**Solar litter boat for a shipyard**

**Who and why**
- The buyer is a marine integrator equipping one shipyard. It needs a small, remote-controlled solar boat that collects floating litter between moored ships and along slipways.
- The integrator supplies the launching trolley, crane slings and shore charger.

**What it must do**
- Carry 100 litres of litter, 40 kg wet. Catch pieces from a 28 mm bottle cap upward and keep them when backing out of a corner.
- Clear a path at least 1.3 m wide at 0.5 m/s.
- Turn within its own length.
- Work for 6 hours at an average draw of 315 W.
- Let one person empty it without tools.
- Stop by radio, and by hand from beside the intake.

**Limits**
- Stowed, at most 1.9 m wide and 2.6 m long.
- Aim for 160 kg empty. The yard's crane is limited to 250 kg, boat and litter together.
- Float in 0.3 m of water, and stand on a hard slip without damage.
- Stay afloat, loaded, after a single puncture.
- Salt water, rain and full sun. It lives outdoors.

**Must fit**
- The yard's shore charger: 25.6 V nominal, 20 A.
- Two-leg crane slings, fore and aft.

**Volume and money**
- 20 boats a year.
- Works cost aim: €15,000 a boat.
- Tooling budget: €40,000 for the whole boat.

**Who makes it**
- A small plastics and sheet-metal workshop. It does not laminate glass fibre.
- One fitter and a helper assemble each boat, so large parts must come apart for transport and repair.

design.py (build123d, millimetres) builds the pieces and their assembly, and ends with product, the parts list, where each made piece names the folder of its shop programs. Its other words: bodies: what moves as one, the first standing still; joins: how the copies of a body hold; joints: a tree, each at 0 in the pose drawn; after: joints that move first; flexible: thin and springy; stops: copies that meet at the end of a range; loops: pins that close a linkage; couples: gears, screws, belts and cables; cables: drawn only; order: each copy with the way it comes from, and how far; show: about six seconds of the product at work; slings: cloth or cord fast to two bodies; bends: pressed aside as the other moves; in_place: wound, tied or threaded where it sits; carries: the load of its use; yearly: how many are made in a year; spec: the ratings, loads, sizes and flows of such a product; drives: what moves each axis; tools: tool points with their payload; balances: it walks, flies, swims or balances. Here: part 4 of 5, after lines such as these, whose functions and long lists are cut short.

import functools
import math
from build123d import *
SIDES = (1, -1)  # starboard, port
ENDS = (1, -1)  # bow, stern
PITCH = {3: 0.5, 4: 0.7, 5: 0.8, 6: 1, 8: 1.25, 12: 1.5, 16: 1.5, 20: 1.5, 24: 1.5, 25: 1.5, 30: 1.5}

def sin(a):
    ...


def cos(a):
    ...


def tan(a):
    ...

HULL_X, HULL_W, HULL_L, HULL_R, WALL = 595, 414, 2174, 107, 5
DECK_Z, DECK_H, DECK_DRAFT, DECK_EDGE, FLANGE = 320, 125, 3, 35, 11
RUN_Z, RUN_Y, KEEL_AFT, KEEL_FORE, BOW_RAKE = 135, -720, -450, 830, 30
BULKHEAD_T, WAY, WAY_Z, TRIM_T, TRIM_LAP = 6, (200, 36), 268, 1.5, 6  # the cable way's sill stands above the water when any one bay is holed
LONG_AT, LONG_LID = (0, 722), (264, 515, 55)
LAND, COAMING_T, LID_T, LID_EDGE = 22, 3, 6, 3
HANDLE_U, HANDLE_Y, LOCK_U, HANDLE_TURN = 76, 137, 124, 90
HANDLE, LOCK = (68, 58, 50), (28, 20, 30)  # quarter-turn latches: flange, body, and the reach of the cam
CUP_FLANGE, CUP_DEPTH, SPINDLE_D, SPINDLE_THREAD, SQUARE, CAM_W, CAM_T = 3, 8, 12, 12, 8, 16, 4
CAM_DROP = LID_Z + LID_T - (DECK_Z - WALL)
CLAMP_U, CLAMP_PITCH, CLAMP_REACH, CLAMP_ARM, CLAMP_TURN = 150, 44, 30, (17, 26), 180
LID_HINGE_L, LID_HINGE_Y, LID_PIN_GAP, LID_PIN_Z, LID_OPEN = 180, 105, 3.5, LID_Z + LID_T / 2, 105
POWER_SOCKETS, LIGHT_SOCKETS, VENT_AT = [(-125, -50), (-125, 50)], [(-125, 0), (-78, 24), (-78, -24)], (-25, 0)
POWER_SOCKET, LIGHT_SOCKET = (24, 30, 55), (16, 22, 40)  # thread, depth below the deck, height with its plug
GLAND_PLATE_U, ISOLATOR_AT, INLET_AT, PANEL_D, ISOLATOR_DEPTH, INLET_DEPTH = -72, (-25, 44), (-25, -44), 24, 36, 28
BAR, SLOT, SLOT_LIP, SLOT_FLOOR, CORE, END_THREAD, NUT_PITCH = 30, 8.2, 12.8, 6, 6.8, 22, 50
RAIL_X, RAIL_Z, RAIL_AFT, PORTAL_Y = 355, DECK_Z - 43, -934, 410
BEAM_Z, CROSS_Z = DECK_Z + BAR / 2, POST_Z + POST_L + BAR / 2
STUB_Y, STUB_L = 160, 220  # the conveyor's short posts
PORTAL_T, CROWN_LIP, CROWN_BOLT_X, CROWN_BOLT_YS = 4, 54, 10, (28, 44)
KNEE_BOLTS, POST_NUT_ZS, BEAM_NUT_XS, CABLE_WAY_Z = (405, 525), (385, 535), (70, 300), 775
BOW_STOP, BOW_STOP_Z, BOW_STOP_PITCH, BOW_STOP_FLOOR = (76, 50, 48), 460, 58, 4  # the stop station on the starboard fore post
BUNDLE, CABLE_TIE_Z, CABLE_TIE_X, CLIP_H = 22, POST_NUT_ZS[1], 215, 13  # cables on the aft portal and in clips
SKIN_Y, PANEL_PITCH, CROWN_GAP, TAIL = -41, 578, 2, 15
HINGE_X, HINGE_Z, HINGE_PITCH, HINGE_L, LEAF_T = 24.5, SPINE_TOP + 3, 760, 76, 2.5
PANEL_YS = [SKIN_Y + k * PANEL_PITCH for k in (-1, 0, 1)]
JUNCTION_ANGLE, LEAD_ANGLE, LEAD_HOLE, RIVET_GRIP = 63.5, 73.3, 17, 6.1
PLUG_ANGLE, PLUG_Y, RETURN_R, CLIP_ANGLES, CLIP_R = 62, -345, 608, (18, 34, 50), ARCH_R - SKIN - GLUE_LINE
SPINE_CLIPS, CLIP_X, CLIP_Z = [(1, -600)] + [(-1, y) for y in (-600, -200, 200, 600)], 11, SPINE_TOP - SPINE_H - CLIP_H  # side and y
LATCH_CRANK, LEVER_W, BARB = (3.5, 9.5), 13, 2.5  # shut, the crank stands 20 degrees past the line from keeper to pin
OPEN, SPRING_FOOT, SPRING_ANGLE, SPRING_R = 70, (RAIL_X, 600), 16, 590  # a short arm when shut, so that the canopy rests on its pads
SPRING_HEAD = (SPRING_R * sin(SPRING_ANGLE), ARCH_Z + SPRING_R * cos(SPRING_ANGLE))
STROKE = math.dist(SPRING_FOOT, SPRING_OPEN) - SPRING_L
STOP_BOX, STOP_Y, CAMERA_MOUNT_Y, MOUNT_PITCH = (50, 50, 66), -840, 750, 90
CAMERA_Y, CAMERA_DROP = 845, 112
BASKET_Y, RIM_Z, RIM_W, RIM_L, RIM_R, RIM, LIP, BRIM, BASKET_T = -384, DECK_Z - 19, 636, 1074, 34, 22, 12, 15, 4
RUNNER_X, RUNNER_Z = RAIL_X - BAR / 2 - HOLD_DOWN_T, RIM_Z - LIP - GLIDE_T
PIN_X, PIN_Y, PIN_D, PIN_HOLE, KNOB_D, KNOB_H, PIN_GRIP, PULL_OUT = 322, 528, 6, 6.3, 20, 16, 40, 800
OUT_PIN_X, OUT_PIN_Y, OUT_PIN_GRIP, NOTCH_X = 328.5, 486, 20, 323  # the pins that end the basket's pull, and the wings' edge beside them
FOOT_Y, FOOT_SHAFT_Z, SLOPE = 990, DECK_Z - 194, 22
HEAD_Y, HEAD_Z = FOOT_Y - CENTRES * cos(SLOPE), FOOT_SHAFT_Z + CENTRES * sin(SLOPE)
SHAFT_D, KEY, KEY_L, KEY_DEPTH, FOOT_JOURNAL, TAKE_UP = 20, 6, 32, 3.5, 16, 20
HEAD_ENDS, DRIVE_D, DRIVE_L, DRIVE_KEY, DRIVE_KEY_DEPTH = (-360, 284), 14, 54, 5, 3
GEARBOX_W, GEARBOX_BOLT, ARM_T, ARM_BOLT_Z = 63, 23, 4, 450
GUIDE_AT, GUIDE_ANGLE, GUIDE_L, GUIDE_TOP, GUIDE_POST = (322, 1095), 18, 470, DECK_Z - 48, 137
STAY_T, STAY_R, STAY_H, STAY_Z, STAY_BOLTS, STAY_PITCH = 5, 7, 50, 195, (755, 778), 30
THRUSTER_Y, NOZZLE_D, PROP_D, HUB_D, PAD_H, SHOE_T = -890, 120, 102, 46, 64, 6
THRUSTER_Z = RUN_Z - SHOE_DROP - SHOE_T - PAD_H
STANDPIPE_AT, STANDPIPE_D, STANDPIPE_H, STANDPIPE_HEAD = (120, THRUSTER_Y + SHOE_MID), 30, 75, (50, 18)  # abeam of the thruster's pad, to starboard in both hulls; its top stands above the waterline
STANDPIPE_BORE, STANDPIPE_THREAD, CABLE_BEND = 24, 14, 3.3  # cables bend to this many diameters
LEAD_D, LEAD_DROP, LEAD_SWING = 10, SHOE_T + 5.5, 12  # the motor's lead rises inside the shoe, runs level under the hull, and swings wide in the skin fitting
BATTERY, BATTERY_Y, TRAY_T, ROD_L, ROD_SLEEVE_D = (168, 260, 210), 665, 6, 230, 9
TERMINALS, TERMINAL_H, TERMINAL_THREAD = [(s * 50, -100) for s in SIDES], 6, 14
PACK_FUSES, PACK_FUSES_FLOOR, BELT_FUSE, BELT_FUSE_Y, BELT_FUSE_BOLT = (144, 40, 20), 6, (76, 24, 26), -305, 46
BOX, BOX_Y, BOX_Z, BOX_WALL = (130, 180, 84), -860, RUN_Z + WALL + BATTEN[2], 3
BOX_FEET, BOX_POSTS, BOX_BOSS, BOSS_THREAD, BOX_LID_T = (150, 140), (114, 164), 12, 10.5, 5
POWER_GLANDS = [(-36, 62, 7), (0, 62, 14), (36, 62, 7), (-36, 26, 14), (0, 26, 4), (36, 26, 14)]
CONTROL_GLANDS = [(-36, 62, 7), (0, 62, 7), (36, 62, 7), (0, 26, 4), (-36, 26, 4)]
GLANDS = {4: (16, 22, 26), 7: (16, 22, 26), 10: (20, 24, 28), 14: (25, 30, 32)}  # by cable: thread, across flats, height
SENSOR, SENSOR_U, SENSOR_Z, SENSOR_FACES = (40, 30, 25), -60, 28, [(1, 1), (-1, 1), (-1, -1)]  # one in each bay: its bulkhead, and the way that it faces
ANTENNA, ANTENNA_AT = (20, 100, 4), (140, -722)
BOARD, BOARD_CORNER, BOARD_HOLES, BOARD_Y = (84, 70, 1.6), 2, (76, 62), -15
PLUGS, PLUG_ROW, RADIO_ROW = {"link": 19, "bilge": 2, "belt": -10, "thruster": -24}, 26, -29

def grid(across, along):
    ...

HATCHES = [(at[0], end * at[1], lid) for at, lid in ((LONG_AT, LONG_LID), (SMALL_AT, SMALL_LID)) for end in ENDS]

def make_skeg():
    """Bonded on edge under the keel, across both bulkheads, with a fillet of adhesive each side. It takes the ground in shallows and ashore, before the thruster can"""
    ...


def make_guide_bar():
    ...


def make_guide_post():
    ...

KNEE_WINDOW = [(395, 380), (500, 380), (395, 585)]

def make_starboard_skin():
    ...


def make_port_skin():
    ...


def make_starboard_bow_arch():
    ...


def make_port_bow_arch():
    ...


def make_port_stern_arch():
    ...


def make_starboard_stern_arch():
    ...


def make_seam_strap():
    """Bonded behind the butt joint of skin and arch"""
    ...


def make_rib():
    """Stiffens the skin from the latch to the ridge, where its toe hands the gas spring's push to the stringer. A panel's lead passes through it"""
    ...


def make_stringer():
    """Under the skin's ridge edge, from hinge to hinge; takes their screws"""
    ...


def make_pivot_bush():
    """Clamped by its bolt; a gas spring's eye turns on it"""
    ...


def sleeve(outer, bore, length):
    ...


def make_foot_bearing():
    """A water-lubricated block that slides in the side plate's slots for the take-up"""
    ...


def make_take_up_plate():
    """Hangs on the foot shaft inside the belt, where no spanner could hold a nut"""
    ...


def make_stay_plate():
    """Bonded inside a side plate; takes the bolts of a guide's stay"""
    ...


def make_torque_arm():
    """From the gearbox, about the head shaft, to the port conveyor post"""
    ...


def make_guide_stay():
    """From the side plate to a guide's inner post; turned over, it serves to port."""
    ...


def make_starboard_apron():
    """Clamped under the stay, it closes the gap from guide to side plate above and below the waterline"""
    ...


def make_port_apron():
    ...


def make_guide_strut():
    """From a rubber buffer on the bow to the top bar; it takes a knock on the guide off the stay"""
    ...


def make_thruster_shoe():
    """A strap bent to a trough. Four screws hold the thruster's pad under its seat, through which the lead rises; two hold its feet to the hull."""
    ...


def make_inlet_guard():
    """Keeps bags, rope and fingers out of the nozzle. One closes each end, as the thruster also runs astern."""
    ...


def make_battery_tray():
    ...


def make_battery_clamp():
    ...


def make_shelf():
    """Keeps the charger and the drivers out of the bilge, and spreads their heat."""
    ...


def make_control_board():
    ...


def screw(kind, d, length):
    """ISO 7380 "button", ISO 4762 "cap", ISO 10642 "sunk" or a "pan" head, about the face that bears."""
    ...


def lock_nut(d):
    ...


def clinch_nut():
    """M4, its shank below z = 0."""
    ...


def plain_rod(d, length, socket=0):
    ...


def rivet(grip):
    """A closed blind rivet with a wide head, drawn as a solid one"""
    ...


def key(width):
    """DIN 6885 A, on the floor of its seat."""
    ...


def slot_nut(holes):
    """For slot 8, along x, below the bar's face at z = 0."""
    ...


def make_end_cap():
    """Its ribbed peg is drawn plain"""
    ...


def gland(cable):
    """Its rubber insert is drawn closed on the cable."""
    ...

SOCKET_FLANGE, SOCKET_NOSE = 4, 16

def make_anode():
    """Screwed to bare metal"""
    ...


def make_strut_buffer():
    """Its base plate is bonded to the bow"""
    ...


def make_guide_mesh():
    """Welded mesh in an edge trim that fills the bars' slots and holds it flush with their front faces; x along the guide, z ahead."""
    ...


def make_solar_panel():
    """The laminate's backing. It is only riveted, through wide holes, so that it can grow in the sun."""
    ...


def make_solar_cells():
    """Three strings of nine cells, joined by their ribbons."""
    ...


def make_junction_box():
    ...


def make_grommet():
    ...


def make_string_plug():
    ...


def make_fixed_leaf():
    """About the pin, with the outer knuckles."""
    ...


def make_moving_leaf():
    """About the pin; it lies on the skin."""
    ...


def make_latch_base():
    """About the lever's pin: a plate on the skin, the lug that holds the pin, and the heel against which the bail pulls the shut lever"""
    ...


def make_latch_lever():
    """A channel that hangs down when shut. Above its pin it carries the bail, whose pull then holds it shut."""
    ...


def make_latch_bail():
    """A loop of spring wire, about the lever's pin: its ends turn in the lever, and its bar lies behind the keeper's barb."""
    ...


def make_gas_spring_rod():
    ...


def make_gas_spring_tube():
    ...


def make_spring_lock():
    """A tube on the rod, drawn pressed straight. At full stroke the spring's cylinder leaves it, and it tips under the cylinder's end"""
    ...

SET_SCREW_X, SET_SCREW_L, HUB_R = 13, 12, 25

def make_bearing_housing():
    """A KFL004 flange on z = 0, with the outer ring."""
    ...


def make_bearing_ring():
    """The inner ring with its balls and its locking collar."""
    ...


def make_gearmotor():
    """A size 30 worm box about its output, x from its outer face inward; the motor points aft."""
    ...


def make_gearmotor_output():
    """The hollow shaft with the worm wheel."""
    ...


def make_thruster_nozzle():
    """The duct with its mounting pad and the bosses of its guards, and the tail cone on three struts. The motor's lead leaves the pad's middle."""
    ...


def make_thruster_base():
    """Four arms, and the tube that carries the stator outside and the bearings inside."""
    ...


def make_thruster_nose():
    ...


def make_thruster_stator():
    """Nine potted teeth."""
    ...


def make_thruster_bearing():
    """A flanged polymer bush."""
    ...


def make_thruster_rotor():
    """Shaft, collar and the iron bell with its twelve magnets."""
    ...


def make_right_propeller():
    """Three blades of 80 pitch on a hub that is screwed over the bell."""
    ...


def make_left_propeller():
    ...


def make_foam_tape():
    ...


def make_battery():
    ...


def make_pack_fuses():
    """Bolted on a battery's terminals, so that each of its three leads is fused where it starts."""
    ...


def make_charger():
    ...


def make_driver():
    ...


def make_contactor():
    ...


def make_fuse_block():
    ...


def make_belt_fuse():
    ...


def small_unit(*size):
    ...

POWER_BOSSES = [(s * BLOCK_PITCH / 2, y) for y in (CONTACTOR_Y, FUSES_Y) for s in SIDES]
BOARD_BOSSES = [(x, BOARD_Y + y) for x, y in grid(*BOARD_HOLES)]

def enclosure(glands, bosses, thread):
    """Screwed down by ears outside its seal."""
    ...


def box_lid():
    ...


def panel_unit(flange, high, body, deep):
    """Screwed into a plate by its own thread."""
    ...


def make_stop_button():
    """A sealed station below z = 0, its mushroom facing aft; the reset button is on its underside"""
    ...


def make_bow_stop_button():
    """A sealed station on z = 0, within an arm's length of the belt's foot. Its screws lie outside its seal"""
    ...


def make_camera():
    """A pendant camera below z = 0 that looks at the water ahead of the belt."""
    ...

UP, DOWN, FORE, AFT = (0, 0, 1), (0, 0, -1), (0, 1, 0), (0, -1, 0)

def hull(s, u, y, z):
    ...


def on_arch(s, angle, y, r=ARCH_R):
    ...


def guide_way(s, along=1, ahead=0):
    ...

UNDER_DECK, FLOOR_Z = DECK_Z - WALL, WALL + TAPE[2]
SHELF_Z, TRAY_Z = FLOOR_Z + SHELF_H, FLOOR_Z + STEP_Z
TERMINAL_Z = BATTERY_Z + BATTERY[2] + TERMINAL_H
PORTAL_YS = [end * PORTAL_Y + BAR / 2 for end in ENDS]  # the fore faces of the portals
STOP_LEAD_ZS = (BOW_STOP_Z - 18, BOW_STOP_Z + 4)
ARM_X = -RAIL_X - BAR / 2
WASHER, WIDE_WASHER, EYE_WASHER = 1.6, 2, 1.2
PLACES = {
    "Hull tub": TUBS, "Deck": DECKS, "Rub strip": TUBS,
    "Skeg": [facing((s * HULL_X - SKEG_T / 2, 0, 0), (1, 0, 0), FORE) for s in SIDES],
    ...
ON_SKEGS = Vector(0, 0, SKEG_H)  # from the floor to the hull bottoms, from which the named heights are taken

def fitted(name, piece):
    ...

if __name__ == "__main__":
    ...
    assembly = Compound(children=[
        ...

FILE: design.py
        *fitted("Sprocket key", key(KEY)),  # Sprocket key
        *fitted("Set screw, nylon patch", plain_rod(6, SET_SCREW_L, 3)),  # Set screw, nylon patch
        *fitted("Drive key", key(DRIVE_KEY)),  # Drive key
        *fitted("Bearing housing", make_bearing_housing()),  # Bearing housing
        *fitted("Bearing ring", make_bearing_ring()),  # Bearing ring
        *fitted("Collar screw", plain_rod(5, 5, 2.5)),  # Collar screw
        *fitted("Foot bearing", make_foot_bearing()),  # Foot bearing
        *fitted("Bearing bolt", screw("button", 8, 25)),  # Bearing bolt
        *fitted("Stay bolt, thread lock", screw("button", 6, 16)),  # Stay bolt, thread lock
        *fitted("Take-up bolt, nylon patch", screw("cap", 6, 35)),  # Take-up bolt, nylon patch
        *fitted("Take-up washer", sleeve(12, 6.4, WASHER)),  # Take-up washer
        *fitted("Bearing washer", sleeve(16, 8.4, WASHER)),  # Bearing washer
        *fitted("Bearing nut", lock_nut(8)),  # Bearing nut
        *fitted("Take-up plate", make_take_up_plate()),  # Take-up plate
        *fitted("Stay plate", make_stay_plate()),  # Stay plate
        *fitted("Gearmotor", make_gearmotor()),  # Gearmotor
        *fitted("Gearmotor output", make_gearmotor_output()),  # Gearmotor output
        *fitted("Torque arm", make_torque_arm()),  # Torque arm
        *fitted("Arm screw, thread lock", screw("button", 6, 12)),  # Arm screw, thread lock
        *fitted("Guide bar", make_guide_bar()),  # Guide bar
        *fitted("Guide post", make_guide_post()),  # Guide post
        *fitted("Guide mesh", make_guide_mesh()),  # Guide mesh
        *fitted("Guide screw, thread lock", screw("button", 8, 20)),  # Guide screw, thread lock
        *fitted("End cap", make_end_cap()),  # End cap
        *fitted("Guide stay", make_guide_stay()),  # Guide stay
        *fitted("Starboard apron", make_starboard_apron()),  # Starboard apron
        *fitted("Port apron", make_port_apron()),  # Port apron
        *fitted("Stay screw, thread lock", screw("button", 6, 16)),  # Stay screw, thread lock
        *fitted("Guide strut", make_guide_strut()),  # Guide strut
        *fitted("Strut screw", screw("button", 8, 50)),  # Strut screw
        *fitted("Strut buffer", make_strut_buffer()),  # Strut buffer
        *fitted("Anode", make_anode()),  # Anode
        *fitted("Anode slot nut", slot_nut((NUT_PITCH / 2, -NUT_PITCH / 2))),  # Anode slot nut
        *fitted("Anode screw", screw("button", 6, 20)),  # Anode screw
        *fitted("Anode bolt", screw("button", 6, 25)),  # Anode bolt
        *fitted("Anode nut", lock_nut(6)),  # Anode nut
        *fitted("Starboard skin", make_starboard_skin()),  # Starboard skin
        *fitted("Port skin", make_port_skin()),  # Port skin
        *fitted("Starboard bow arch", make_starboard_bow_arch()),  # Starboard bow arch
        *fitted("Port bow arch", make_port_bow_arch()),  # Port bow arch
        *fitted("Starboard stern arch", make_starboard_stern_arch()),  # Starboard stern arch
        *fitted("Port stern arch", make_port_stern_arch()),  # Port stern arch
        *fitted("Seam strap", make_seam_strap()),  # Seam strap
        *fitted("Rib", make_rib()),  # Rib
        *fitted("Stringer", make_stringer()),  # Stringer
        *fitted("Solar panel", make_solar_panel()),  # Solar panel
        *fitted("Solar cells", make_solar_cells()),  # Solar cells
        *fitted("Junction box", make_junction_box()),  # Junction box
        *fitted("Panel rivet", rivet(RIVET_GRIP)),  # Panel rivet
        *fitted("Grommet", make_grommet()),  # Grommet
        *fitted("String plug", make_string_plug()),  # String plug
        *fitted("Fixed leaf", make_fixed_leaf()),  # Fixed leaf
        *fitted("Moving leaf", make_moving_leaf()),  # Moving leaf
        *fitted("Spine hinge screw", screw("sunk", 4, 8)),  # Spine hinge screw
        *fitted("Canopy hinge screw", screw("sunk", 4, 12)),  # Canopy hinge screw
        *fitted("Latch base", make_latch_base()),  # Latch base
        *fitted("Latch lever", make_latch_lever()),  # Latch lever
        *fitted("Latch bail", make_latch_bail()),  # Latch bail
        *fitted("Latch rivet", rivet(RIVET_GRIP)),  # Latch rivet
        *fitted("Gas spring rod", make_gas_spring_rod()),  # Gas spring rod
        *fitted("Gas spring tube", make_gas_spring_tube()),  # Gas spring tube
        *fitted("Spring lock", make_spring_lock()),  # Spring lock
        *fitted("Pivot bush", make_pivot_bush()),  # Pivot bush

        *fitted("Pivot washer", sleeve(16, 8.4, WASHER)),  # Pivot washer
        *fitted("Post pivot bolt", screw("cap", 8, 70)),  # Post pivot bolt
        *fitted("Rib pivot bolt", screw("cap", 8, 45)),  # Rib pivot bolt
        *fitted("Pivot nut", lock_nut(8)),  # Pivot nut
        *fitted("Stop button", make_stop_button()),  # Stop button
        *fitted("Bow stop button", make_bow_stop_button()),  # Bow stop button
        *fitted("Bow stop screw, nylon patch", screw("button", 6, 16)),  # Bow stop screw, nylon patch
        *fitted("Camera", make_camera()),  # Camera
        *fitted("Mount screw", screw("button", 4, 8)),  # Mount screw
        *fitted("Thruster nozzle", make_thruster_nozzle()),  # Thruster nozzle
        *fitted("Thruster base", make_thruster_base()),  # Thruster base
        *fitted("Thruster nose", make_thruster_nose()),  # Thruster nose
        *fitted("Thruster stator", make_thruster_stator()),  # Thruster stator
        *fitted("Thruster rotor", make_thruster_rotor()),  # Thruster rotor
        *fitted("Thruster bearing", make_thruster_bearing()),  # Thruster bearing
        *fitted("Right propeller", make_right_propeller()),  # Right propeller
        *fitted("Left propeller", make_left_propeller()),  # Left propeller
        *fitted("Inlet guard", make_inlet_guard()),  # Inlet guard
        *fitted("Guard screw", screw("cap", 3, 10)),  # Guard screw
        *fitted("Thruster shoe", make_thruster_shoe()),  # Thruster shoe
        *fitted("Skeg", make_skeg()),  # Skeg
        *fitted("Pad screw", screw("sunk", 4, 14)),  # Pad screw
        *fitted("Shoe screw, nylon patch", screw("button", 6, 20)),  # Shoe screw, nylon patch
        *fitted("Foam tape", make_foam_tape()),  # Foam tape
        *fitted("Battery tray", make_battery_tray()),  # Battery tray
        *fitted("Battery", make_battery()),  # Battery
        *fitted("Battery clamp", make_battery_clamp()),  # Battery clamp
        *fitted("Battery rod, nylon patch", plain_rod(6, ROD_L)),  # Battery rod, nylon patch
        *fitted("Rod sleeve", sleeve(ROD_SLEEVE_D, 6, BATTERY[2])),  # Rod sleeve
        *fitted("Battery washer", sleeve(12, 6.4, WASHER)),  # Battery washer
        *fitted("Battery nut", lock_nut(6)),  # Battery nut
        *fitted("Pack fuses", make_pack_fuses()),  # Pack fuses
        *fitted("Terminal screw", screw("cap", 8, 16)),  # Terminal screw
        *fitted("Shelf", make_shelf()),  # Shelf
        *fitted("Charger", make_charger()),  # Charger
        *fitted("Thruster driver", make_driver()),  # Thruster driver
        *fitted("Belt driver", make_driver()),  # Belt driver
        *fitted("Belt fuse", make_belt_fuse()),  # Belt fuse
        *fitted("Shelf nut", clinch_nut()),  # Shelf nut
        *fitted("Shelf screw, thread lock", screw("button", 4, 8)),  # Shelf screw, thread lock
        *fitted("Bilge sensor", small_unit(*SENSOR)),  # Bilge sensor
        *fitted("Power box", enclosure(POWER_GLANDS, POWER_BOSSES, 4)),  # Power box
        *fitted("Control box", enclosure(CONTROL_GLANDS, BOARD_BOSSES, 3)),  # Control box
        *fitted("Power box lid", box_lid()),  # Power box lid
        *fitted("Control box lid", box_lid()),  # Control box lid
        *fitted("Large box gland", gland(14)),  # Large box gland
        *fitted("Small box gland", gland(7)),  # Small box gland
        *fitted("Sensor gland", gland(4)),  # Sensor gland
        *fitted("Box screw", screw("button", 4, 16)),  # Box screw
        *fitted("Lid screw", screw("button", 4, 16)),  # Lid screw
        *fitted("Contactor", make_contactor()),  # Contactor
        *fitted("Fuse block", make_fuse_block()),  # Fuse block
        *fitted("Block screw", screw("button", 4, 12)),  # Block screw
        *fitted("Isolator", panel_unit(44, 28, PANEL_D, ISOLATOR_DEPTH)),  # Isolator
        *fitted("Charge socket", panel_unit(34, 14, PANEL_D, INLET_DEPTH)),  # Charge socket
        *fitted("Control board", make_control_board()),  # Control board
        *fitted("Board screw", screw("pan", 3, 8)),  # Board screw
        *fitted("Radio receiver", small_unit(46, 24, 14)),  # Radio receiver
        *fitted("Antenna", small_unit(*ANTENNA)),  # Antenna
    ])


# ---------------------------------------------------------------- the product

ASA, SHEET, EXTRUDED, BAR_STOCK, STAINLESS, ACETAL = "ASA", "aluminium 5052-H32", "aluminium 6063-T6", "aluminium 6061-T6", "stainless steel 316", "acetal (POM)"
WHITE, BLACK, GREY, ANODISED, POLISHED = "#f1efe9 plastic", "black plastic", "light grey plastic", "anodised aluminium", "stainless steel"
THRUSTER = "flooded thruster, brushless outer-rotor motor 24 V 350 W with back-EMF position sensing, 65 N at 3000 rpm"
GEARMOTOR = "DC motor 24 V 100 W with self-locking worm gear 60:1, Hall encoder and suppression, hollow shaft 14, IP67"
FLANGE_BEARING = "sealed stainless two-bolt flange bearing KFL004, bore 20, with locking collar"
PANEL = "flexible solar panel 15 V 60 W, 574 x 737, with junction box"
HINGE, LATCH, PAD_EYE = "butt hinge 76 x 50", "over-centre toggle latch with spring wire bail, grip 53", "diamond pad eye 6 mm with welded ring"
GAS_SPRING = "gas spring 8/19, 200 N, stroke 165, 423 between eyes, damped at its end, the aft ones with a locking tube released by hand"
LID_HINGE, CLAMP = "hatch hinge 180 with stainless pin, for bonding", "swing-away hold-down clamp M6, black nylon"
HANDLE_LATCH, LOCK_LATCH = (f"flush quarter-turn latch {size[0]} with O-ring and detent, IP66" for size in (HANDLE, LOCK))


def made(name, material, finish):
    return {"folder": name.lower().replace(" ", "_").replace("-", "_"), "material": material, "finish": finish}


def bought(name, finish, material, grams, threads=()):
    return {"bought": name, "finish": finish, "material": material, "grams": grams, **({"threads": threads} if threads else {})}


def stainless(name):
    return {"bought": name, "material": STAINLESS, "finish": POLISHED}


def thread(d, start, end, male=False):
    return {"male": male, "d": d, "pitch": PITCH[d], "from": start, "to": end}


def double_nut(pitch, grams):
    return bought(f"T-slot nut 2 x M6 at {pitch}, slot 8", POLISHED, STAINLESS, grams, [thread(6, (k * pitch / 2, 0, -0.7), (k * pitch / 2, 0, -7.2)) for k in ENDS])


def box_threads(glands, bosses, d):
    return ([thread(GLANDS[cable][0], (u, BOX[1] / 2, z), (u, BOX[1] / 2 - 2 * BOX_WALL, z)) for u, z, cable in glands]
            + [thread(d, (x, y, BOX_BOSS), (x, y, BOX_BOSS - BOSS_THREAD)) for x, y in bosses]
            + [thread(4, (x, y, BOX[2]), (x, y, BOX[2] - 14)) for x, y in grid(*BOX_POSTS)])


def cable_gland(d, seals, grams):
    return bought(f"cable gland M{d}x1.5, {seals} mm, IP68", BLACK, "PA6", grams, [thread(d, (0, 0, 0), (0, 0, -12), True)])


def socket_of(poles, d, grams):
    return bought(f"keyed bulkhead socket M{d}, {poles}, IP68", BLACK, "PC V0", grams, [thread(d, (0, 0, 0), (0, 0, -14), True), thread(d, (0, 0, SOCKET_FLANGE), (0, 0, SOCKET_NOSE), True)])


def plug_of(poles, d, grams):
    return bought(f"keyed cable plug with screw ring and cord grip, {poles}, IP68", BLACK, "PC V0", grams, [thread(d, (0, 0, SOCKET_FLANGE + 1), (0, 0, SOCKET_NOSE))])


POWER_POLES, LIGHT_POLES = "2 poles 50 A and 2 for signals", "2 poles 15 A and 6 for signals"
SPINDLE = [thread(5, (0, 0, 0.2 - CAM_DROP - CAM_T), (0, 0, SPINDLE_THREAD - CAM_DROP - CAM_T))]
GLAND, GROMMET = cable_gland(16, "4 to 10", 9), bought("open grommet 14 for a 17 hole", "black rubber", "rubber EPDM", 1)
FRAME_WASHER, CLIP = bought("large washer ISO 7093 M8", POLISHED, STAINLESS, 6), bought("bonded cable mount 20 x 20 with its tie", BLACK, "PA6", 2)
NAMED = {1: "starboard", -1: "port"}


def raised(entries):
    """The same entries with their places taken from the floor."""
    return [{**entry, "at": tuple(ON_SKEGS + entry["at"])} for entry in entries]


def copies(*names, s=0, where=lambda p: True):
    """The copies of these pieces, on side s if one is given, whose origin p passes the test."""
    return [f"{name}-{k + 1}" for name in names for k, at in enumerate(PLACES[name]) if s * (at * Pos(1e-3, 0, 0)).position.X >= 0 and where(at.position)]


def nearest(copy, name):
    piece, _, k = copy.rpartition("-")
    at = PLACES[piece][int(k) - 1].position
    return f"{name}-{min(range(len(PLACES[name])), key=lambda i: (PLACES[name][i].position - at).length) + 1}"


def joined(how, name, *others):
    return [[copy, nearest(copy, other), how] for copy in copies(name) for other in others]


def way_of(copy, sign=1):
    """The direction of a copy's own z."""
    piece, _, k = copy.rpartition("-")
    return tuple(round(sign * v, 4) for v in Plane(PLACES[piece][int(k) - 1]).z_dir)


def put(names, way=None, travel=60):
    return {"put": names, **({"from": way, "travel": travel} if way else {})}


def led(names, *path):
    """Several straight moves, from the place outward."""
    return {"put": names, "path": path}


def along_own(names, travel=60, sign=1):
    """Steps that put each copy in along its own axis."""
    ways = {way_of(name, sign): None for name in names}
    return [put([name for name in names if way_of(name, sign) == way], way, travel) for way in ways]


def group(name, steps):
    return {"group": name, "steps": steps}


def canopy_of(s):
    side = NAMED[s].capitalize()
    return [f"{side} skin-1", f"{side} bow arch-1", f"{side} stern arch-1"]


def on_canopy(s):
    pivot = copies("Pivot bush", "Pivot washer", "Rib pivot bolt", "Pivot nut", s=s, where=lambda p: p.Z > SPRING_FOOT[1] + 50)
    return canopy_of(s) + pivot + copies("Seam strap", "Rib", "Stringer", "Solar panel", "Solar cells", "Junction box", "Panel rivet", "Grommet", "String plug", "Canopy clip",
                                         "Moving leaf", "Canopy hinge screw", "Latch base", "Latch rivet", s=s)


def on_shaft(head):
    return copies("Sprocket", "Sprocket key", "Set screw, nylon patch", where=lambda p: (p.Y < PORTAL_Y) == head)


def hatches(s):
    """Each hatch of a pontoon: its name, and a function that gives its copies of some pieces."""
    names = [f"{NAMED[s]} {where} hatch" for where in ("bow", "stern", "fore", "aft")]
    return [(name, functools.partial(copies, s=s, where=lambda p, y=y, lid=lid: abs(p.Y - y) < lid[1] / 2)) for name, (_, y, lid) in zip(names, HATCHES)]


def hatch_latches(name, its):
    """Name, cup, and the copies that turn."""
    turning = zip(its("Hatch handle", "Hatch lock"), its("Handle cam", "Lock cam"), its("Cam screw, nylon patch"))
    return [(f"{name} latch {k + 1}", cup, list(parts)) for k, (cup, parts) in enumerate(zip(its("Handle cup", "Lock cup"), turning))]


def hatch_clamps(name, its):
    return [(f"{name} clamp {k + 1}", foot, list(parts)) for k, (foot, parts) in enumerate(zip(its("Clamp foot"), zip(its("Clamp arm"), its("Thumb screw"))))]


def lid_steps(name, its):
    return group(name, [put(its("Long lid", "Small lid")), *[put([rib], DOWN) for rib in its("Long lid rib", "Small lid rib") + its("Stay lug")[:1]],
                        *[led(unit, (0, 0, -5), (-30 * math.copysign(1, place_of(unit[0]).X), 0, 0)) for unit in zip(its("Lid hinge base"), its("Lid hinge leaf"), its("Lid hinge pin"))],
                        *[put([cup, handle], UP) for _, cup, (handle, *_) in hatch_latches(name, its)], put(its("Handle cam", "Lock cam"), DOWN), put(its("Cam screw, nylon patch"), DOWN)])


def pontoon_steps(s):
    mine, side = functools.partial(copies, s=s), NAMED[s]
    box = "Power box" if s > 0 else "Control box"
    inside = [put(copies("Contactor", "Fuse block"), UP, 100), put(copies("Block screw"), UP, 100)] if s > 0 else [put(copies("Control board", "Radio receiver"), UP, 100), put(copies("Board screw"), UP, 100)]
    cam_lap = HANDLE_U + HANDLE[2] - (LONG_LID[0] / 2 - LAND)
    return [
        group(f"{side} deck", [put(mine("Deck")), put(mine("Cleat plate", "Hatch lug", "Beam plate", "Gland gasket", "Antenna") + mine("Stay lug")[1::2], DOWN, 140), put(mine("Gland plate"), DOWN, 140),
                               led(mine("Eye plate"), (-30 * s, 0, 0), (0, 0, -120)), led(mine("Bow doubler"), (0, -30, 0), (0, 0, -120)), put(mine("Long coaming", "Small coaming"), UP)]),
        group(f"{side} thruster", [put(mine("Thruster nozzle", "Thruster base", "Thruster nose", "Thruster stator", "Thruster bearing", "Thruster rotor", "Right propeller", "Left propeller")),
                                   *along_own(mine("Inlet guard"), 80), *along_own(mine("Guard screw")), put(mine("Thruster shoe"), UP), put(mine("Pad screw"), UP)]),
        group(f"{side} shelf", [put(mine("Shelf")), put(mine("Shelf nut"), DOWN)]),
        group(f"{side} box", [put(copies(box)), *inside, put(mine("Large box gland", "Small box gland", "Sensor gland"), FORE)]),
        group(f"{side} strut", [put(mine("Guide strut")), *along_own(mine("Strut buffer"), sign=-1)]),
        *[lid_steps(*hatch) for hatch in hatches(s)],
        group(f"{side} pontoon", [
            put(mine("Hull tub")), put(mine("Skeg"), DOWN, 120), put(mine("Bulkhead", "Side foam", "Bow foam", "Run foam", "Stern gasket", "Box batten", "Foam tape"), UP, 330),
            {"put": mine("Way trim"), "in_place": "wound"}, put(mine("Stern plate", "Battery tray", "Bilge sensor"), UP, 330), put([f"@{side} shelf"], UP, 330),
            put(mine("Standpipe seal"), DOWN, 140), put(mine("Standpipe"), DOWN, 220), put(mine("Standpipe nut"), UP, 160), put(mine("Thruster gland"), UP, 100),
            put([f"@{side} deck"], UP, 150), {"put": mine("Rub strip"), "in_place": "wound"}, put([f"@{side} thruster"], DOWN, 80), put(mine("Shoe screw, nylon patch"), DOWN, 140),
            put(mine("Power socket", "Light socket", "Hull vent", "Isolator", "Charge socket", "Cleat", "Latch keeper", "Canopy pad"), UP), put(mine("Cleat screw", "Keeper screw"), UP, 80),
            *[put(unit, (s, 0, 0)) for unit in zip(mine("Lifting eye"), mine("Lifting ring"))], *along_own(mine("Eye screw")),
            *[put(mine(name), UP, 330) for name in ("Battery rod, nylon patch", "Rod sleeve", "Battery")],
            *[put(mine(name), UP, 120) for name in ("Battery clamp", "Battery washer", "Battery nut", "Pack fuses", "Terminal screw")],
            put(mine("Charger", "Thruster driver", "Belt driver", "Belt fuse"), UP, 280), put(mine("Shelf screw, thread lock"), UP, 280),
            put([f"@{side} box"], UP, 200), put(mine("Box screw"), UP, 200), put(copies(f"{box} lid"), UP, 140), put(mine("Lid screw"), UP, 120),
            put(mine("Long gasket", "Small gasket"), UP), *[led([f"@{name}"], (-s * (cam_lap + 1), 0, 0), (0, 0, 45)) for name, _ in hatches(s)], {"put": mine("Lid stay"), "in_place": "tied"},
            *[put(unit, UP) for unit in zip(mine("Clamp foot"), mine("Clamp arm"))], put(mine("Clamp screw", "Thumb screw"), UP)])]


def place_of(copy):
    piece, _, k = copy.rpartition("-")
    return PLACES[piece][int(k) - 1].position


def shaft_steps(name, head):
    mine = lambda piece: [copy for copy in on_shaft(head) if copy.startswith(piece + "-")]
    keys = mine("Sprocket key") + (copies("Drive key") if head else [])
    return group(name.lower(), [put(copies(name)), *along_own(keys), *[put([sprocket], (1, 0, 0), 500) for sprocket in mine("Sprocket")], *along_own(mine("Set screw, nylon patch"))])


def guide_steps(s):
    mine = functools.partial(copies, s=s)
    inner, outer = mine("Guide post")
    return group(f"{NAMED[s]} guide", [put([inner]), put(mine("Guide nut"), UP, 170), put(mine("Guide mesh"), guide_way(s)), put([outer], guide_way(s)), *along_own(mine("Guide screw, thread lock")),
                                       put(mine("Guide bar"), guide_way(s), GUIDE_L + BAR), put(mine("Anode slot nut"), guide_way(s), GUIDE_L), *along_own(mine("End cap")),
                                       put(mine("Anode", where=lambda p: p.Y > FOOT_Y), DOWN), put(mine("Anode screw"), DOWN),
                                       *[put(names, guide_way(s, 0, -1)) for names in (copies(f"{NAMED[s].capitalize()} apron"), mine("Guide stay"))], *along_own(mine("Stay screw, thread lock"))])


def side_steps(s):
    mine, low, inboard = functools.partial(copies, s=s), lambda p: p.Z < SPRING_FOOT[1], (-s, 0, 0)
    return group(f"{NAMED[s]} side", [
        put(mine("Rail")), *[put([nut], AFT, 1100) for nut in mine("Slot nut", where=lambda p: p.Z < DECK_Z)[::-1]], put(mine("Hold-down"), inboard), put(mine("Runner"), inboard),
        *along_own(mine("Runner washer")), *along_own(mine("Runner screw, thread lock")), put(mine("Glide strip"), inboard),
        put(mine("Basket stop"), UP), put(mine("Stop screw"), UP), put(mine("Stop nut", "Pin sleeve"), DOWN),
        put(mine("Aft post", "Fore post", "Conveyor post"), UP), put(mine("Deck beam"), (s, 0, 0)), *along_own(mine("Frame washer", where=low)), *along_own(mine("Frame screw, thread lock", where=low)),
        *[put([nut], UP, 300) for nut in sorted(mine("Slot nut", "Post nut", where=lambda p: p.Z > DECK_Z), key=lambda nut: place_of(nut).Z)]])


def cross_steps(end):
    mine = functools.partial(copies, where=lambda p: p.Y * end > 0)
    return group("fore beam" if end > 0 else "aft beam", [put(mine("Cross beam")), *[put([nut], (s, 0, 0), 400) for s in SIDES for nut in mine("Beam nut", s=s)]])


def canopy_steps(s):
    mine, (skin, bow, stern) = functools.partial(copies, s=s), canopy_of(s)
    out, inward = (s * sin(40), 0, cos(40)), way_of(*mine("Stringer"), -1)
    panels = [put(unit, out, 200) for unit in zip(mine("Solar panel"), mine("Solar cells"), mine("Junction box"))]
    return group(f"{NAMED[s]} canopy", [put([skin]), put(mine("Seam strap"), (-out[0], 0, -out[2]), 200), put(mine("Stringer"), inward), put(mine("Rib"), inward, 600), put([bow], FORE), put([stern], AFT),
                                        *along_own(mine("String plug"), sign=-1), *along_own(mine("Canopy clip")), *panels, *along_own(mine("Panel rivet") + mine("Grommet"))])


def hanging_steps(s):
    mine = functools.partial(copies, s=s)
    hinges = [put(unit, UP) for unit in zip(mine("Fixed leaf"), mine("Moving leaf"))]
    latches = [led(unit, (1.2 * s, 0, -BARB - 0.5), (60 * s, 0, 0)) for unit in zip(mine("Latch base"), mine("Latch lever"), mine("Latch bail"))]
    outboard, astern, feet, heads = (s * 500, 0, 0), [(0, 0, CROSS_Z - BAR - SPRING_HEAD[1]), (0, -1500, 0)], [], []
    for end in ENDS:
        its = functools.partial(mine, where=lambda p: p.Y * end > 0)
        (low_bush, high_bush), (low_aft, low_fore, high_aft, high_fore), (low_nut, high_nut) = its("Pivot bush"), its("Pivot washer"), its("Pivot nut")
        feet += [led([low_bush], (0, -30, 0), outboard), led(its("Gas spring rod", "Gas spring tube", "Spring lock"), (0, -30, 0), (0, 0, 500)), led([low_aft], (0, -30, 0), outboard),
                 led(its("Post pivot bolt"), (0, -80, 0), outboard), *[led([copy], (0, 30, 0), outboard) for copy in (low_fore, low_nut)], led([high_bush], (0, 30, 0), (0, 0, 200))]
        heads += [led([copy], (0, y, 0), *astern) for copy, y in ((high_aft, -70), (*its("Rib pivot bolt"), -70), (high_fore, 60), (high_nut, 60))]
    return [*feet, put([f"@{NAMED[s]} canopy"], (s * sin(20), 0, cos(20)), 700), *hinges, *along_own(mine("Spine hinge screw", "Canopy hinge screw")), *latches, *along_own(mine("Latch rivet")), *heads]


def conveyor_steps():
    port = (-1, 0, 0)
    steps = [put(copies("Starboard side plate")), put(copies("Stay plate", "Take-up plate", s=1), port), put(copies("Cross tie") + ["@head shaft", "@foot shaft"], port, 100),
             put(copies("Take-up plate", s=-1), port), put(copies("Port side plate"), port, 140), led(copies("Stay plate", s=-1), (25, 0, 0), (0, 0, 400)),
             *along_own(copies("Tie screw, thread lock") + copies("Wear strip")), *along_own(copies("Strip screw, thread lock"))]
    for s in SIDES:
        mine, out = functools.partial(copies, s=s), (s, 0, 0)
        steps += [put(mine("Bearing housing", "Bearing ring"), out, 140), *along_own(mine("Collar screw"), 150), put(mine("Foot bearing"), out), led(mine("Bearing bolt"), (-35 * s, 0, 0), (0, 0, 400)),
                  put(mine("Take-up washer", "Bearing washer"), out), put(mine("Take-up bolt, nylon patch", "Bearing nut"), out), put([f"@{NAMED[s]} guide"], out), put(mine("Stay bolt, thread lock"), out),
                  *along_own(mine("Anode", where=lambda p: p.Y < FOOT_Y)), *along_own(mine("Anode bolt")), *along_own(mine("Anode nut"), 30)]
    return group("conveyor", steps + [{"put": copies("Belt"), "in_place": "wound"}])


def frame_steps():
    high = lambda p: p.Z > SPRING_FOOT[1] and abs(p.X) > BAR * 5
    return group("frame", [
        put(["@conveyor"]), *[put(names, (s, 0, 0), 150) for s in SIDES for names in (copies("Spacer", s=s), [f"@{NAMED[s]} side"])],
        put(copies("Gearmotor", "Gearmotor output"), (-1, 0, 0), 100), put(copies("Torque arm"), (-1, 0, 0)), *along_own(copies("Hanger washer")), *along_own(copies("Hanger bolt, thread lock", "Arm screw, thread lock"), 140),
        put(["@fore beam", "@aft beam"], UP), put(copies("Frame washer", where=high), UP), put(copies("Frame screw, thread lock", where=high), UP),
        put(copies("Portal plate"), FORE), put(copies("Portal screw, thread lock", "Knee bolt", "Portal grommet"), FORE), put(copies("Knee washer"), AFT), put(copies("Knee nut"), AFT),
        put(copies("Bow stop button"), FORE), put(copies("Bow stop screw, nylon patch"), FORE, 80), *along_own(copies("Post clip")),
        put(copies("Spine"), UP), put(copies("Stop button", "Camera"), DOWN, 30), put(copies("Spine screw, thread lock", "Mount screw"), DOWN, 30), *along_own(copies("Spine clip"))])


def cable(d, *corners, finish="black rubber"):
    """A cable bent round these corners. A corner is a point on the frame, or (body, point)."""
    bodies = [c[0] if isinstance(c[0], str) else "frame" for c in corners]
    points = [Vector(c[1] if isinstance(c[0], str) else c) for c in corners]
    ways = [(b - a).normalized() for a, b in zip(points, points[1:])]
    through = [(bodies[0], points[0], ways[0])]
    for body, at, before, after in zip(bodies[1:], points[1:], ways, ways[1:]):
        half = before.get_angle(after) / 2
        lead = max(CABLE_BEND * d * tan(half), 2)
        crown = [(body, at + (after - before).normalized() * lead * tan(half / 2), (before + after).normalized())] if half > 48 else []
        through += [(body, at - before * lead, before), *crown, (body, at + after * lead, after)]
    through.append((bodies[-1], points[-1], ways[-1]))
    return {"d": d, "finish": finish, "through": [[body, [round(v, 2) for v in ON_SKEGS + at], [round(v, 4) for v in way]] for body, at, way in through]}


def cables():
    """Inside a pontoon the corners are (u, y, z)."""
    def within(s, *corners):
        return [hull(s, *c) for c in corners]

    def boxed(s, *corners):
        """Inside a box, z from its foot."""
        return [hull(s, u, y, BOX_Z + z) for u, y, z in corners]

    def into_box(s, u, z, end):
        """From the aft bulkhead through a gland of the box."""
        way = high if z > 40 else low
        return within(s, (u, -330, way), (u, -560, way)) + boxed(s, (u, -700, z), (u, -802, z), *end)

    def up_post(s, socket, rise, off, dy):
        """From a plug on deck inboard of the open lids, and up the aft post's inner face to the cross beam's underside."""
        x, y, z = RAIL_X - BAR / 2 - off, dy - PORTAL_Y, CROSS_Z - BAR / 2 - off
        return [from_plug(s, socket), hull(s, *socket, rise), (s * (RAIL_X + BAR), socket[1], rise), (s * x, -230, rise), (s * x, y, rise), (s * x, y, z - 40), (s * (x - 40), y, z)]

    def over_portal(*way):
        return up_post(1, *way) + up_post(-1, *way)[::-1]

    def from_plug(s, socket):
        return hull(s, *socket, DECK_Z + (POWER_SOCKET if socket in POWER_SOCKETS else LIGHT_SOCKET)[2])

    def to_socket(socket, z):
        return [(*socket, z), (*socket, DECK_Z - (POWER_SOCKET if socket in POWER_SOCKETS else LIGHT_SOCKET)[1])]

    def from_isolator(pole):
        return [(ISOLATOR_AT[0] + 7 * pole, ISOLATOR_AT[1], z) for z in (DECK_Z - ISOLATOR_DEPTH, deep)]

    def to_battery(u, way):
        """From the pack's fuses to the fore bulkhead's way."""
        z = TERMINAL_Z + PACK_FUSES[2] / 2
        return [(u, terminal, z), (u, terminal - 25, z), (u, PORTAL_Y + 30, way), (u, PORTAL_Y - 40, way)]

    def from_sensor(k, lead, z):
        end, way = SENSOR_FACES[k]
        return [(SENSOR_U + 12 * lead, end * PORTAL_Y + way * 18, level) for level in (SENSOR_Z + SENSOR[1] / 2, z)]

    def onto(plug, z):
        return [(-PLUGS[plug], plugs, z), (-PLUGS[plug], plugs, board)]

    def arch(s, angle, y, r):
        return f"{NAMED[s]} canopy", on_arch(s, angle, y, r).position

    def under_spine(s, *ys):
        return [(s * CLIP_X, y, CLIP_Z) for y in ys]

    def to_bow_stop(z):
        """From a clip on the conveyor post through the fore portal's window."""
        y, window = PORTAL_YS[0] + PORTAL_T + BOW_STOP[2] / 2, KNEE_WINDOW[0][0] + 18
        return [(clip, STUB_Y + 60, z), (window, PORTAL_Y - 60, z), (window, y, z), (RAIL_X + BOW_STOP[1] / 2, y, z)]

    def through_portal(y):
        return [*under_spine(-1, y - 90), (0, y - 40, CABLE_WAY_Z), (0, y + 70, CABLE_WAY_Z), *under_spine(-1, y + 120)]

    (link, switched), (signal, spare, solar) = POWER_SOCKETS, LIGHT_SOCKETS
    deep, middle, low, high = 230, 250, WAY_Z - 9, WAY_Z + 9  # under the sockets, and in the bulkheads
    driver, charger, belt_fuse, board = SHELF_Z + 36, SHELF_Z + 50, SHELF_Z + BELT_FUSE[2], BOX_BOSS + BOARD[2]
    terminal, plugs, fuses, motor = BATTERY_Y + TERMINALS[0][1] - PACK_FUSES[1] / 2, BOX_Y + BOARD_Y + PLUG_ROW, BOX_BOSS + 16, ARM_X + GEARBOX_W / 2
    inner, outer, aerial, station = 7.2, BUNDLE - 4, (ANTENNA_AT[0], -715), STOP_Y + STOP_BOX[1] / 2
    under, clip = CROSS_Z - BAR / 2 - outer, RAIL_X + BAR / 2 + CLIP_H
    neck, pad = RUN_Z + STANDPIPE_H - STANDPIPE_THREAD, RUN_Z - LEAD_DROP  # a thruster's lead under its gland, and under the hull
    found = [
        cable(14, *within(1, *from_isolator(-1), (20, -140, deep)), *into_box(1, 36, 26, [(18, -834, fuses)]), finish="red rubber"),
        cable(14, *within(-1, *from_isolator(-1), *to_socket(link, deep)), finish="red rubber"),
        cable(14, *over_portal(link, 445, inner, 7.5), finish="red rubber"),
        cable(14, *within(1, *to_socket(link, deep)[::-1], (-36, -75, deep), (-36, -260, deep)), *into_box(1, -36, 26, [(-18, -834, fuses)]), finish="red rubber"),
        cable(14, *within(1, (22, -255, driver), (22, -255, 190)), *into_box(1, 0, 62, [(0, -834, 46), (0, -890, 46)])),
        cable(14, *over_portal(switched, 425, inner, -7.5)),
        cable(14, *within(-1, (20, -211, driver), (20, -211, driver + 50), (20, BELT_FUSE_Y, driver + 50), (20, BELT_FUSE_Y, belt_fuse))),
        cable(10, *within(-1, (-24, BELT_FUSE_Y, belt_fuse), (-24, BELT_FUSE_Y, driver + 38), (-24, -236, driver + 38), (-24, -236, driver))),
        cable(7, *over_portal(signal, 398, outer, 0), finish="grey rubber"),
        cable(7, *within(-1, (46, -262, driver), (46, -262, 200)), *into_box(-1, 36, 62, onto("thruster", 47)), finish="grey rubber"),
        cable(7, *within(-1, (-44, -262, driver), (-44, -262, 200)), *into_box(-1, 0, 62, onto("belt", 47)), finish="grey rubber"),
        cable(9, *within(-1, (-32, -190, driver), (-32, -190, 150), (-70, -60, 150), *to_socket(spare, 150))),
        cable(9, from_plug(-1, spare), hull(-1, *spare, 470), (-405, spare[1], 470), (-405, -200, 470), (motor, -200, HEAD_Z + 30), (motor, HEAD_Y - 178, HEAD_Z + 30)),
        cable(7, *into_box(1, 36, 62, [(20, -842, fuses + 10)])[::-1], *within(1, (36, -200, high), (-50, -70, WAY_Z), *to_socket(spare, WAY_Z)), finish="yellow rubber"),
        cable(7, from_plug(1, spare), hull(1, *spare, STOP_LEAD_ZS[0]), (clip, spare[1], STOP_LEAD_ZS[0]), *to_bow_stop(STOP_LEAD_ZS[0]), finish="yellow rubber"),
        cable(7, *to_bow_stop(STOP_LEAD_ZS[1])[::-1], (clip, -100, STOP_LEAD_ZS[1]), (clip, -180, 385), *up_post(1, spare, 385, outer, -10)[3:],
              (150, -PORTAL_Y - 10, under), (90, -480, under), *under_spine(1, -520, station), finish="yellow rubber"),
        cable(7, *under_spine(-1, station), *through_portal(PORTAL_YS[1]), *through_portal(PORTAL_YS[0]), *under_spine(-1, 650), (0, 700, 785), (0, CAMERA_Y - 12, 785)),
        cable(5, *boxed(1, (12, -858, fuses + 10), (12, -858, 74), (12, -895, 74), (12, -895, fuses + 26)), finish="red rubber"),
        cable(4, *boxed(-1, (0, BOX_Y - 75, 17), (0, BOX_Y - 75, 42), (0, BOX_Y + BOARD_Y + RADIO_ROW, 42), (0, BOX_Y + BOARD_Y + RADIO_ROW, board)), finish="grey rubber"),
        cable(4, *boxed(-1, (23, BOX_Y - 68, 10), (53, BOX_Y - 68, 18), (53, -835, 26), (36, -802, 26), (36, aerial[1], 26), (*aerial, 70)), hull(-1, *aerial, UNDER_DECK - ANTENNA[2])),
    ]
    for s in SIDES:
        gland, run = (s * STANDPIPE_AT[0], STANDPIPE_AT[1]), (CLIP_R - CLIP_H) / cos(4)
        leads = [[[arch(s, 67.7, y + k * 18, 642.7), arch(s, LEAD_ANGLE, y + k * 3, 645), arch(s, LEAD_ANGLE, y + k * 3, 584)] for k in (-1, 1)] for y in PANEL_YS]
        found += [
            cable(LEAD_D, *within(s, (46, -215, driver), (46, -215, 205), (s * 74, -320, high), (s * 74, -770, high), (*gland, high), (*gland, neck),
                                  (gland[0] + s * LEAD_SWING, gland[1], pad), (0, gland[1], pad), (0, gland[1], THRUSTER_Z + PAD_H))),
            cable(14, *within(s, *to_battery(50, low), (50, 170, deep), *from_isolator(1)[::-1]), finish="red rubber"),
            cable(14, *within(s, (22, -190, driver), (22, -190, 160), *to_socket(switched, 195))),
            cable(7, *within(s, *to_socket(signal, middle)[::-1], (-62, 0, middle), (-62, -200, high)), *into_box(s, -36, 62, [(-20, -842, fuses + 10)] if s > 0 else onto("link", 47)), finish="grey rubber"),
            cable(10, *within(s, (*INLET_AT, DECK_Z - INLET_DEPTH), (*INLET_AT, middle), (15, 30, middle), (15, 170, high), *to_battery(-44, high)[::-1]), finish="red rubber"),
            cable(7, *within(s, (-25, 200, charger), (-25, 200, 205), *to_socket(solar, 210))),
            cable(10, *within(s, (25, 250, charger), (25, 250, 200), *to_battery(-56, low)[::-1]), finish="red rubber"),
            cable(4, *within(s, *from_sensor(0, -1, low), *from_sensor(1, -1, low)[::-1]), finish="grey rubber"),
            cable(4, *within(s, *from_sensor(1, 1, WAY_Z), *from_sensor(2, 1, WAY_Z)[::-1]), finish="grey rubber"),
            cable(4, *within(s, *from_sensor(2, -1, deep), (0, -520, deep)), *into_box(s, 0, 26, [(0, -834, fuses)] if s > 0 else [(0, plugs + 20, 31), *onto("bilge", 31)])[2:], finish="grey rubber"),
            cable(7, *up_post(s, solar, 411, outer, 10), (s * 165, 10 - PORTAL_Y, under), (s * 150, -300, 640), (s * 150, -140, 770), (s * 100, -140, 790),
                  arch(s, 9, PLUG_Y, 610), *[arch(s, a + k * 4, PLUG_Y, run) for a in CLIP_ANGLES for k in (-1, 1)], arch(s, PLUG_ANGLE - 1.1, PLUG_Y, run)),
            cable(4, *leads[0][1], *leads[1][0][::-1]), cable(4, *leads[1][1], *leads[2][0][::-1]),
            cable(4, *leads[0][0], arch(s, PLUG_ANGLE, PANEL_YS[0] - 3, RETURN_R), arch(s, PLUG_ANGLE, PLUG_Y - 25, RETURN_R)),
            cable(4, *leads[2][1], arch(s, PLUG_ANGLE, PANEL_YS[2] + 3, RETURN_R), arch(s, PLUG_ANGLE, PLUG_Y + 25, RETURN_R)),
        ]
    return found


LATCH_NAMES, SPRING_NAMES = ({s: [f"{NAMED[s]} {end} {what}" for end in ("fore", "aft")] for s in SIDES} for what in ("latch", "spring"))
LATCH_OPEN, BAIL_SWING, PIN_LIFT = 110, 90, 60
LATCH_FREE, BAIL_FREE = 75, -61  # lever and bail as the bail drops clear of the barb


def springs_of(s):
    return list(zip(SPRING_NAMES[s], copies("Gas spring rod", s=s), copies("Gas spring tube", s=s)))

def latches_of(s):
    return list(zip(LATCH_NAMES[s], copies("Latch lever", s=s), copies("Latch bail", s=s)))


def hatch_joints(s, name, its):
    """The lid folds inboard once its latches are turned, its clamps swung away and the canopy raised."""
    latches, clamps = hatch_latches(name, its), hatch_clamps(name, its)
    first = {**{latch: LATCH_OPEN for latch in LATCH_NAMES[s]}, f"{NAMED[s]} canopy": OPEN, **{latch: HANDLE_TURN for latch, *_ in latches}, **{clamp: CLAMP_TURN for clamp, *_ in clamps}}
    return [
        {"name": name, "type": "hinge", "on": "frame", "moves": name, "at": tuple(place_of(its("Lid hinge base")[0])), "axis": (0, -s, 0), "range": [0, LID_OPEN], "after": first, "holds_by": "hand"},
        *[{"name": latch, "type": "hinge", "on": name, "moves": latch, "at": tuple(place_of(cup)), "axis": UP, "range": [0, HANDLE_TURN]} for latch, cup, _ in latches],
        *[{"name": clamp, "type": "hinge", "on": "frame", "moves": clamp, "at": tuple(place_of(foot)), "axis": UP} for clamp, foot, _ in clamps],
    ]


def side_joints(s):
    side, axis = NAMED[s], (0, -s, 0)
    return [
        {"name": f"{side} propeller", "type": "hinge", "on": "frame", "moves": f"{side} rotor", "at": (s * HULL_X, THRUSTER_Y, THRUSTER_Z), "axis": (0, s, 0)},
        {"name": f"{side} canopy", "type": "hinge", "on": "frame", "moves": f"{side} canopy", "at": (s * HINGE_X, SKIN_Y, HINGE_Z), "axis": axis, "range": [0, OPEN],
         "after": {name: LATCH_OPEN for name in LATCH_NAMES[s]}, "holds_by": springs_of(s)[0][1:]},
        *[{"name": name, "type": "hinge", "on": f"{side} canopy", "moves": name, "at": tuple(place_of(lever)), "axis": axis, "range": [0, LATCH_OPEN], "holds_by": [nearest(lever, "Latch base"), lever]}
          for name, lever, _ in latches_of(s)],
        *[{"name": f"{name} bail", "type": "hinge", "on": name, "moves": f"{name} bail", "at": tuple(place_of(bail) + (s * LATCH_CRANK[0], 0, LATCH_CRANK[1])), "axis": axis,
           "range": [-BAIL_SWING, 0], "after": {name: LATCH_OPEN}, "holds_by": "hand"} for name, _, bail in latches_of(s)],
        *[joint for hatch in hatches(s) for joint in hatch_joints(s, *hatch)],
        *[{"name": f"{name} swing", "type": "hinge", "on": "frame", "moves": f"{name} rod", "at": tuple(place_of(rod)), "axis": axis} for name, rod, _ in springs_of(s)],
        *[{"name": f"{name} stroke", "type": "slide", "on": f"{name} rod", "moves": f"{name} tube", "at": tuple(place_of(tube)), "axis": way_of(tube), "range": [0, round(STROKE, 2)]}
          for name, _, tube in springs_of(s)],
        *[{"name": f"{side} {name}", "type": "slide", "on": "frame", "moves": f"{side} {name}", "at": (s * x, BASKET_Y - y, RUNNER_Z), "axis": UP, "range": [0, PIN_LIFT], "comes_out": True}
          for name, x, y in (("pin", PIN_X, PIN_Y), ("stop pin", OUT_PIN_X, OUT_PIN_Y))],
    ]


product = {
    "name": "Solar catamaran boat robot that collects floating litter",
    "yearly": 20,
    # Screws that touch plastics are locked by a nylon patch, as liquid thread lock would crack them.
    "pieces": {
        "Hull tub": made("Hull tub", ASA, "#15181a plastic"),
        "Deck": made("Deck", ASA, WHITE),
        "Rub strip": bought("rub strip, EPDM U-section 18 x 13 for a 10 mm flange", "black rubber", "rubber EPDM", 1100),
        "Bulkhead": made("Bulkhead", ASA, WHITE),
        "Way trim": bought("edge trim, EPDM U-section 9 x 7.5 for 6 mm sheet, cut to 440", "black rubber", "rubber EPDM", 16),
        "Side foam": made("Side foam", "foam", "yellow plastic"),
        "Bow foam": made("Bow foam", "foam", "yellow plastic"),
        "Run foam": made("Run foam", "foam", "yellow plastic"),
        "Cleat plate": made("Cleat plate", BAR_STOCK, ANODISED),
        "Eye plate": made("Eye plate", BAR_STOCK, ANODISED),
        "Beam plate": made("Beam plate", BAR_STOCK, ANODISED),
        "Bow doubler": made("Bow doubler", ASA, WHITE),
        "Hatch lug": made("Hatch lug", BAR_STOCK, ANODISED),
        "Box batten": made("Box batten", ASA, WHITE),
        "Gland plate": made("Gland plate", SHEET, ANODISED),
        "Stern plate": made("Stern plate", STAINLESS, POLISHED),
        "Gland gasket": made("Gland gasket", "rubber EPDM", "black rubber"),
        "Stern gasket": made("Stern gasket", "rubber EPDM", "black rubber"),
        "Long coaming": made("Long coaming", ASA, WHITE),
        "Small coaming": made("Small coaming", ASA, WHITE),
        "Long gasket": made("Long gasket", "foam", "grey rubber"),
        "Small gasket": made("Small gasket", "foam", "grey rubber"),
        "Long lid": made("Long lid", ASA, WHITE),
        "Small lid": made("Small lid", ASA, WHITE),
        "Lid hinge base": bought(LID_HINGE, WHITE, ASA, 15),
        "Lid hinge leaf": bought(LID_HINGE, WHITE, ASA, 7),
        "Lid hinge pin": bought(LID_HINGE, POLISHED, STAINLESS, 10),
        "Stay lug": made("Stay lug", ASA, WHITE),
        "Lid stay": bought("braided polyester cord 5 mm, knotted at both ends", "white fabric", "cord", 6),
        "Long lid rib": made("Long lid rib", ASA, WHITE),
        "Small lid rib": made("Small lid rib", ASA, WHITE),
        "Handle cup": bought(HANDLE_LATCH, WHITE, "PC", 19),
        "Hatch handle": bought(HANDLE_LATCH, WHITE, STAINLESS, 48, SPINDLE),
        "Handle cam": bought("ramped cam 50 for a square of 8", POLISHED, STAINLESS, 23),
        "Lock cup": bought(LOCK_LATCH, WHITE, "PC", 4),
        "Hatch lock": bought(LOCK_LATCH, WHITE, STAINLESS, 13, SPINDLE),
        "Lock cam": bought("ramped cam 30 for a square of 8", POLISHED, STAINLESS, 14),
        "Cam screw, nylon patch": stainless("ISO7380 M5x10"),
        "Clamp foot": bought(CLAMP, BLACK, "PA6-GF30", 20),
        "Clamp arm": bought(CLAMP, BLACK, "PA6-GF30", 10, [thread(6, *[(-CLAMP_REACH, 0, z) for z in CLAMP_ARM[::-1]])]),
        "Thumb screw": bought("T-knob screw M6 x 17", BLACK, STAINLESS, 10, [thread(6, (0, 0, 17), (0, 0, 0), True)]),
        "Clamp screw": stainless("ISO7380 M5x16"),
        "Cleat": bought("twin-post cross bollard 110 x 42", POLISHED, STAINLESS, 280),
        "Cleat screw": stainless("ISO10642 M5x16"),
        "Lifting eye": bought(PAD_EYE, POLISHED, STAINLESS, 70),
        "Lifting ring": bought(PAD_EYE, POLISHED, STAINLESS, 27),
        "Eye screw": stainless("ISO10642 M5x16"),
        "Power socket": socket_of(POWER_POLES, POWER_SOCKET[0], 40),
        "Power plug": plug_of(POWER_POLES, POWER_SOCKET[0], 50),
        "Light socket": socket_of(LIGHT_POLES, LIGHT_SOCKET[0], 14),
        "Light plug": plug_of(LIGHT_POLES, LIGHT_SOCKET[0], 18),
        "Hull vent": bought("membrane vent M12x1.5, IP68", BLACK, "PA6", 4, [thread(12, (0, 0, 0), (0, 0, -12), True)]),
        "Standpipe": bought("swept right-angle skin fitting M30x1.5 x 75, tapped M20x1.5", POLISHED, STAINLESS, 380,
                            [thread(STANDPIPE_D, (0, 0, 0), (0, 0, STANDPIPE_H), True), thread(20, (0, 0, STANDPIPE_H), (0, 0, STANDPIPE_H - STANDPIPE_THREAD))]),
        "Standpipe seal": bought("flat seal 30 x 50 x 2", "black rubber", "rubber EPDM", 3),
        "Standpipe nut": bought("lock nut M30x1.5", POLISHED, STAINLESS, 48, [thread(STANDPIPE_D, (0, 0, 0), (0, 0, 8))]),
        "Thruster gland": cable_gland(20, "6 to 12", 12),
        "Latch keeper": bought("barbed catch plate 50 x 12", POLISHED, STAINLESS, 12),
        "Keeper screw": stainless("ISO7380 M4x12"),
        "Canopy pad": made("Canopy pad", "rubber EPDM", "black rubber"),
        "Rail": made("Rail", EXTRUDED, ANODISED),
        "Aft post": made("Aft post", EXTRUDED, ANODISED),
        "Fore post": made("Fore post", EXTRUDED, ANODISED),
        "Conveyor post": made("Conveyor post", EXTRUDED, ANODISED),
        "Deck beam": made("Deck beam", EXTRUDED, ANODISED),
        "Cross beam": made("Cross beam", EXTRUDED, ANODISED),
        "Portal plate": made("Portal plate", SHEET, "black paint"),
        "Portal grommet": GROMMET,
        "Knee bolt": stainless("ISO7380 M8x50"),
        "Knee washer": FRAME_WASHER,
        "Knee nut": stainless("ISO7040 M8"),
        "Spine": made("Spine", EXTRUDED, "#f1efe9 paint"),
        "Post nut": double_nut(NUT_PITCH, 40),
        "Beam nut": double_nut(NUT_PITCH, 40),
        "Guide nut": double_nut(STAY_PITCH, 28),
        "Slot nut": bought("T-slot nut M6, slot 8", POLISHED, STAINLESS, 11, [thread(6, (0, 0, -0.7), (0, 0, -7.2))]),
        "Portal screw, thread lock": stainless("ISO7380 M6x12"),
        "Spine screw, thread lock": stainless("ISO7380 M4x10"),
        "Frame screw, thread lock": stainless("ISO7380 M8x45"),
        "Deck screw, nylon patch": stainless("ISO7380 M8x50"),
        "Frame washer": FRAME_WASHER,
        "Deck washer": FRAME_WASHER,
        "Hanger washer": FRAME_WASHER,
        "Cable tie": {**bought("cable tie 4.8 x 200, UV-proof", BLACK, "PA6", 1), "flexible": True},
        "Spine clip": CLIP,
        "Canopy clip": CLIP,
        "Post clip": CLIP,
        "Runner": made("Runner", EXTRUDED, ANODISED),
        "Hold-down": made("Hold-down", EXTRUDED, ANODISED),
        "Glide strip": bought("clip-on J wear strip of UHMW-PE for 3 mm angle, cut to 1030", WHITE, "HDPE", 58),
        "Runner washer": stainless("ISO7089 M6"),
        "Runner screw, thread lock": stainless("ISO7380 M6x16"),
        "Basket": made("Basket", ASA, "#e4e4e6 plastic"),
        "Basket rim": made("Basket rim", ASA, "#e4e4e6 plastic"),
        "Floor rib": made("Floor rib", ASA, "#e4e4e6 plastic"),
        "Basket eye": bought("diamond pad eye 6 mm", POLISHED, STAINLESS, 70),
        "Basket eye screw": stainless("ISO10642 M5x16"),
        "Basket eye washer": bought("large washer ISO 7093 M5", POLISHED, STAINLESS, 1.5),
        "Basket eye nut": stainless("ISO7040 M5"),
        "Lock pin": bought("ball-lock pin 6, grip 40", POLISHED, STAINLESS, 45),
        "Stop pin": bought("ball-lock pin 6, grip 20", POLISHED, STAINLESS, 41),
        "Pin sleeve": made("Pin sleeve", BAR_STOCK, ANODISED),
        "Basket stop": made("Basket stop", ACETAL, BLACK),
        "Stop screw": stainless("ISO7380 M6x25"),
        "Stop nut": stainless("ISO7040 M6"),
        "Starboard side plate": made("Starboard side plate", SHEET, "black paint"),
        "Port side plate": made("Port side plate", SHEET, "black paint"),
        "Belt": bought("modular flush-grid conveyor belt, 25.4 mm pitch, 500 wide, 90 links, 9 flights", "#0a78d2 plastic", "PP", 6000),
        "Cross tie": made("Cross tie", BAR_STOCK, ANODISED),
        "Tie screw, thread lock": stainless("ISO7380 M8x20"),
        "Wear strip": made("Wear strip", BAR_STOCK, ANODISED),
        "Strip screw, thread lock": stainless("ISO10642 M5x25"),
        "Spacer": made("Spacer", BAR_STOCK, ANODISED),
        "Hanger bolt, thread lock": stainless("ISO4762 M8x130"),
        "Head shaft": made("Head shaft", STAINLESS, POLISHED),
        "Foot shaft": made("Foot shaft", STAINLESS, POLISHED),
        "Sprocket": bought("sprocket 12 teeth, 25.4 mm pitch, bore 20 with keyway", WHITE, ACETAL, 160, [thread(6, (SET_SCREW_X, 0, HUB_R), (SET_SCREW_X, 0, 12.8))]),
        "Sprocket key": bought("parallel key DIN 6885 A 6x6x32", POLISHED, STAINLESS, 9),
        "Set screw, nylon patch": stainless(f"ISO4026 M6x{SET_SCREW_L}"),
        "Drive key": bought("parallel key DIN 6885 A 5x5x32", POLISHED, STAINLESS, 6),
        "Bearing housing": bought(FLANGE_BEARING, POLISHED, STAINLESS, 190),
        "Bearing ring": bought(FLANGE_BEARING, POLISHED, STAINLESS, 60, [thread(5, (-14, 0, 20), (-10, 0, 20))]),
        "Collar screw": stainless("ISO4026 M5x5"),
        "Foot bearing": made("Foot bearing", ACETAL, BLACK),
        "Bearing bolt": stainless("ISO7380 M8x25"),
        "Stay bolt, thread lock": stainless("ISO7380 M6x16"),
        "Take-up bolt, nylon patch": stainless("ISO4762 M6x35"),
        "Take-up washer": stainless("ISO7089 M6"),
        "Bearing washer": stainless("ISO7089 M8"),
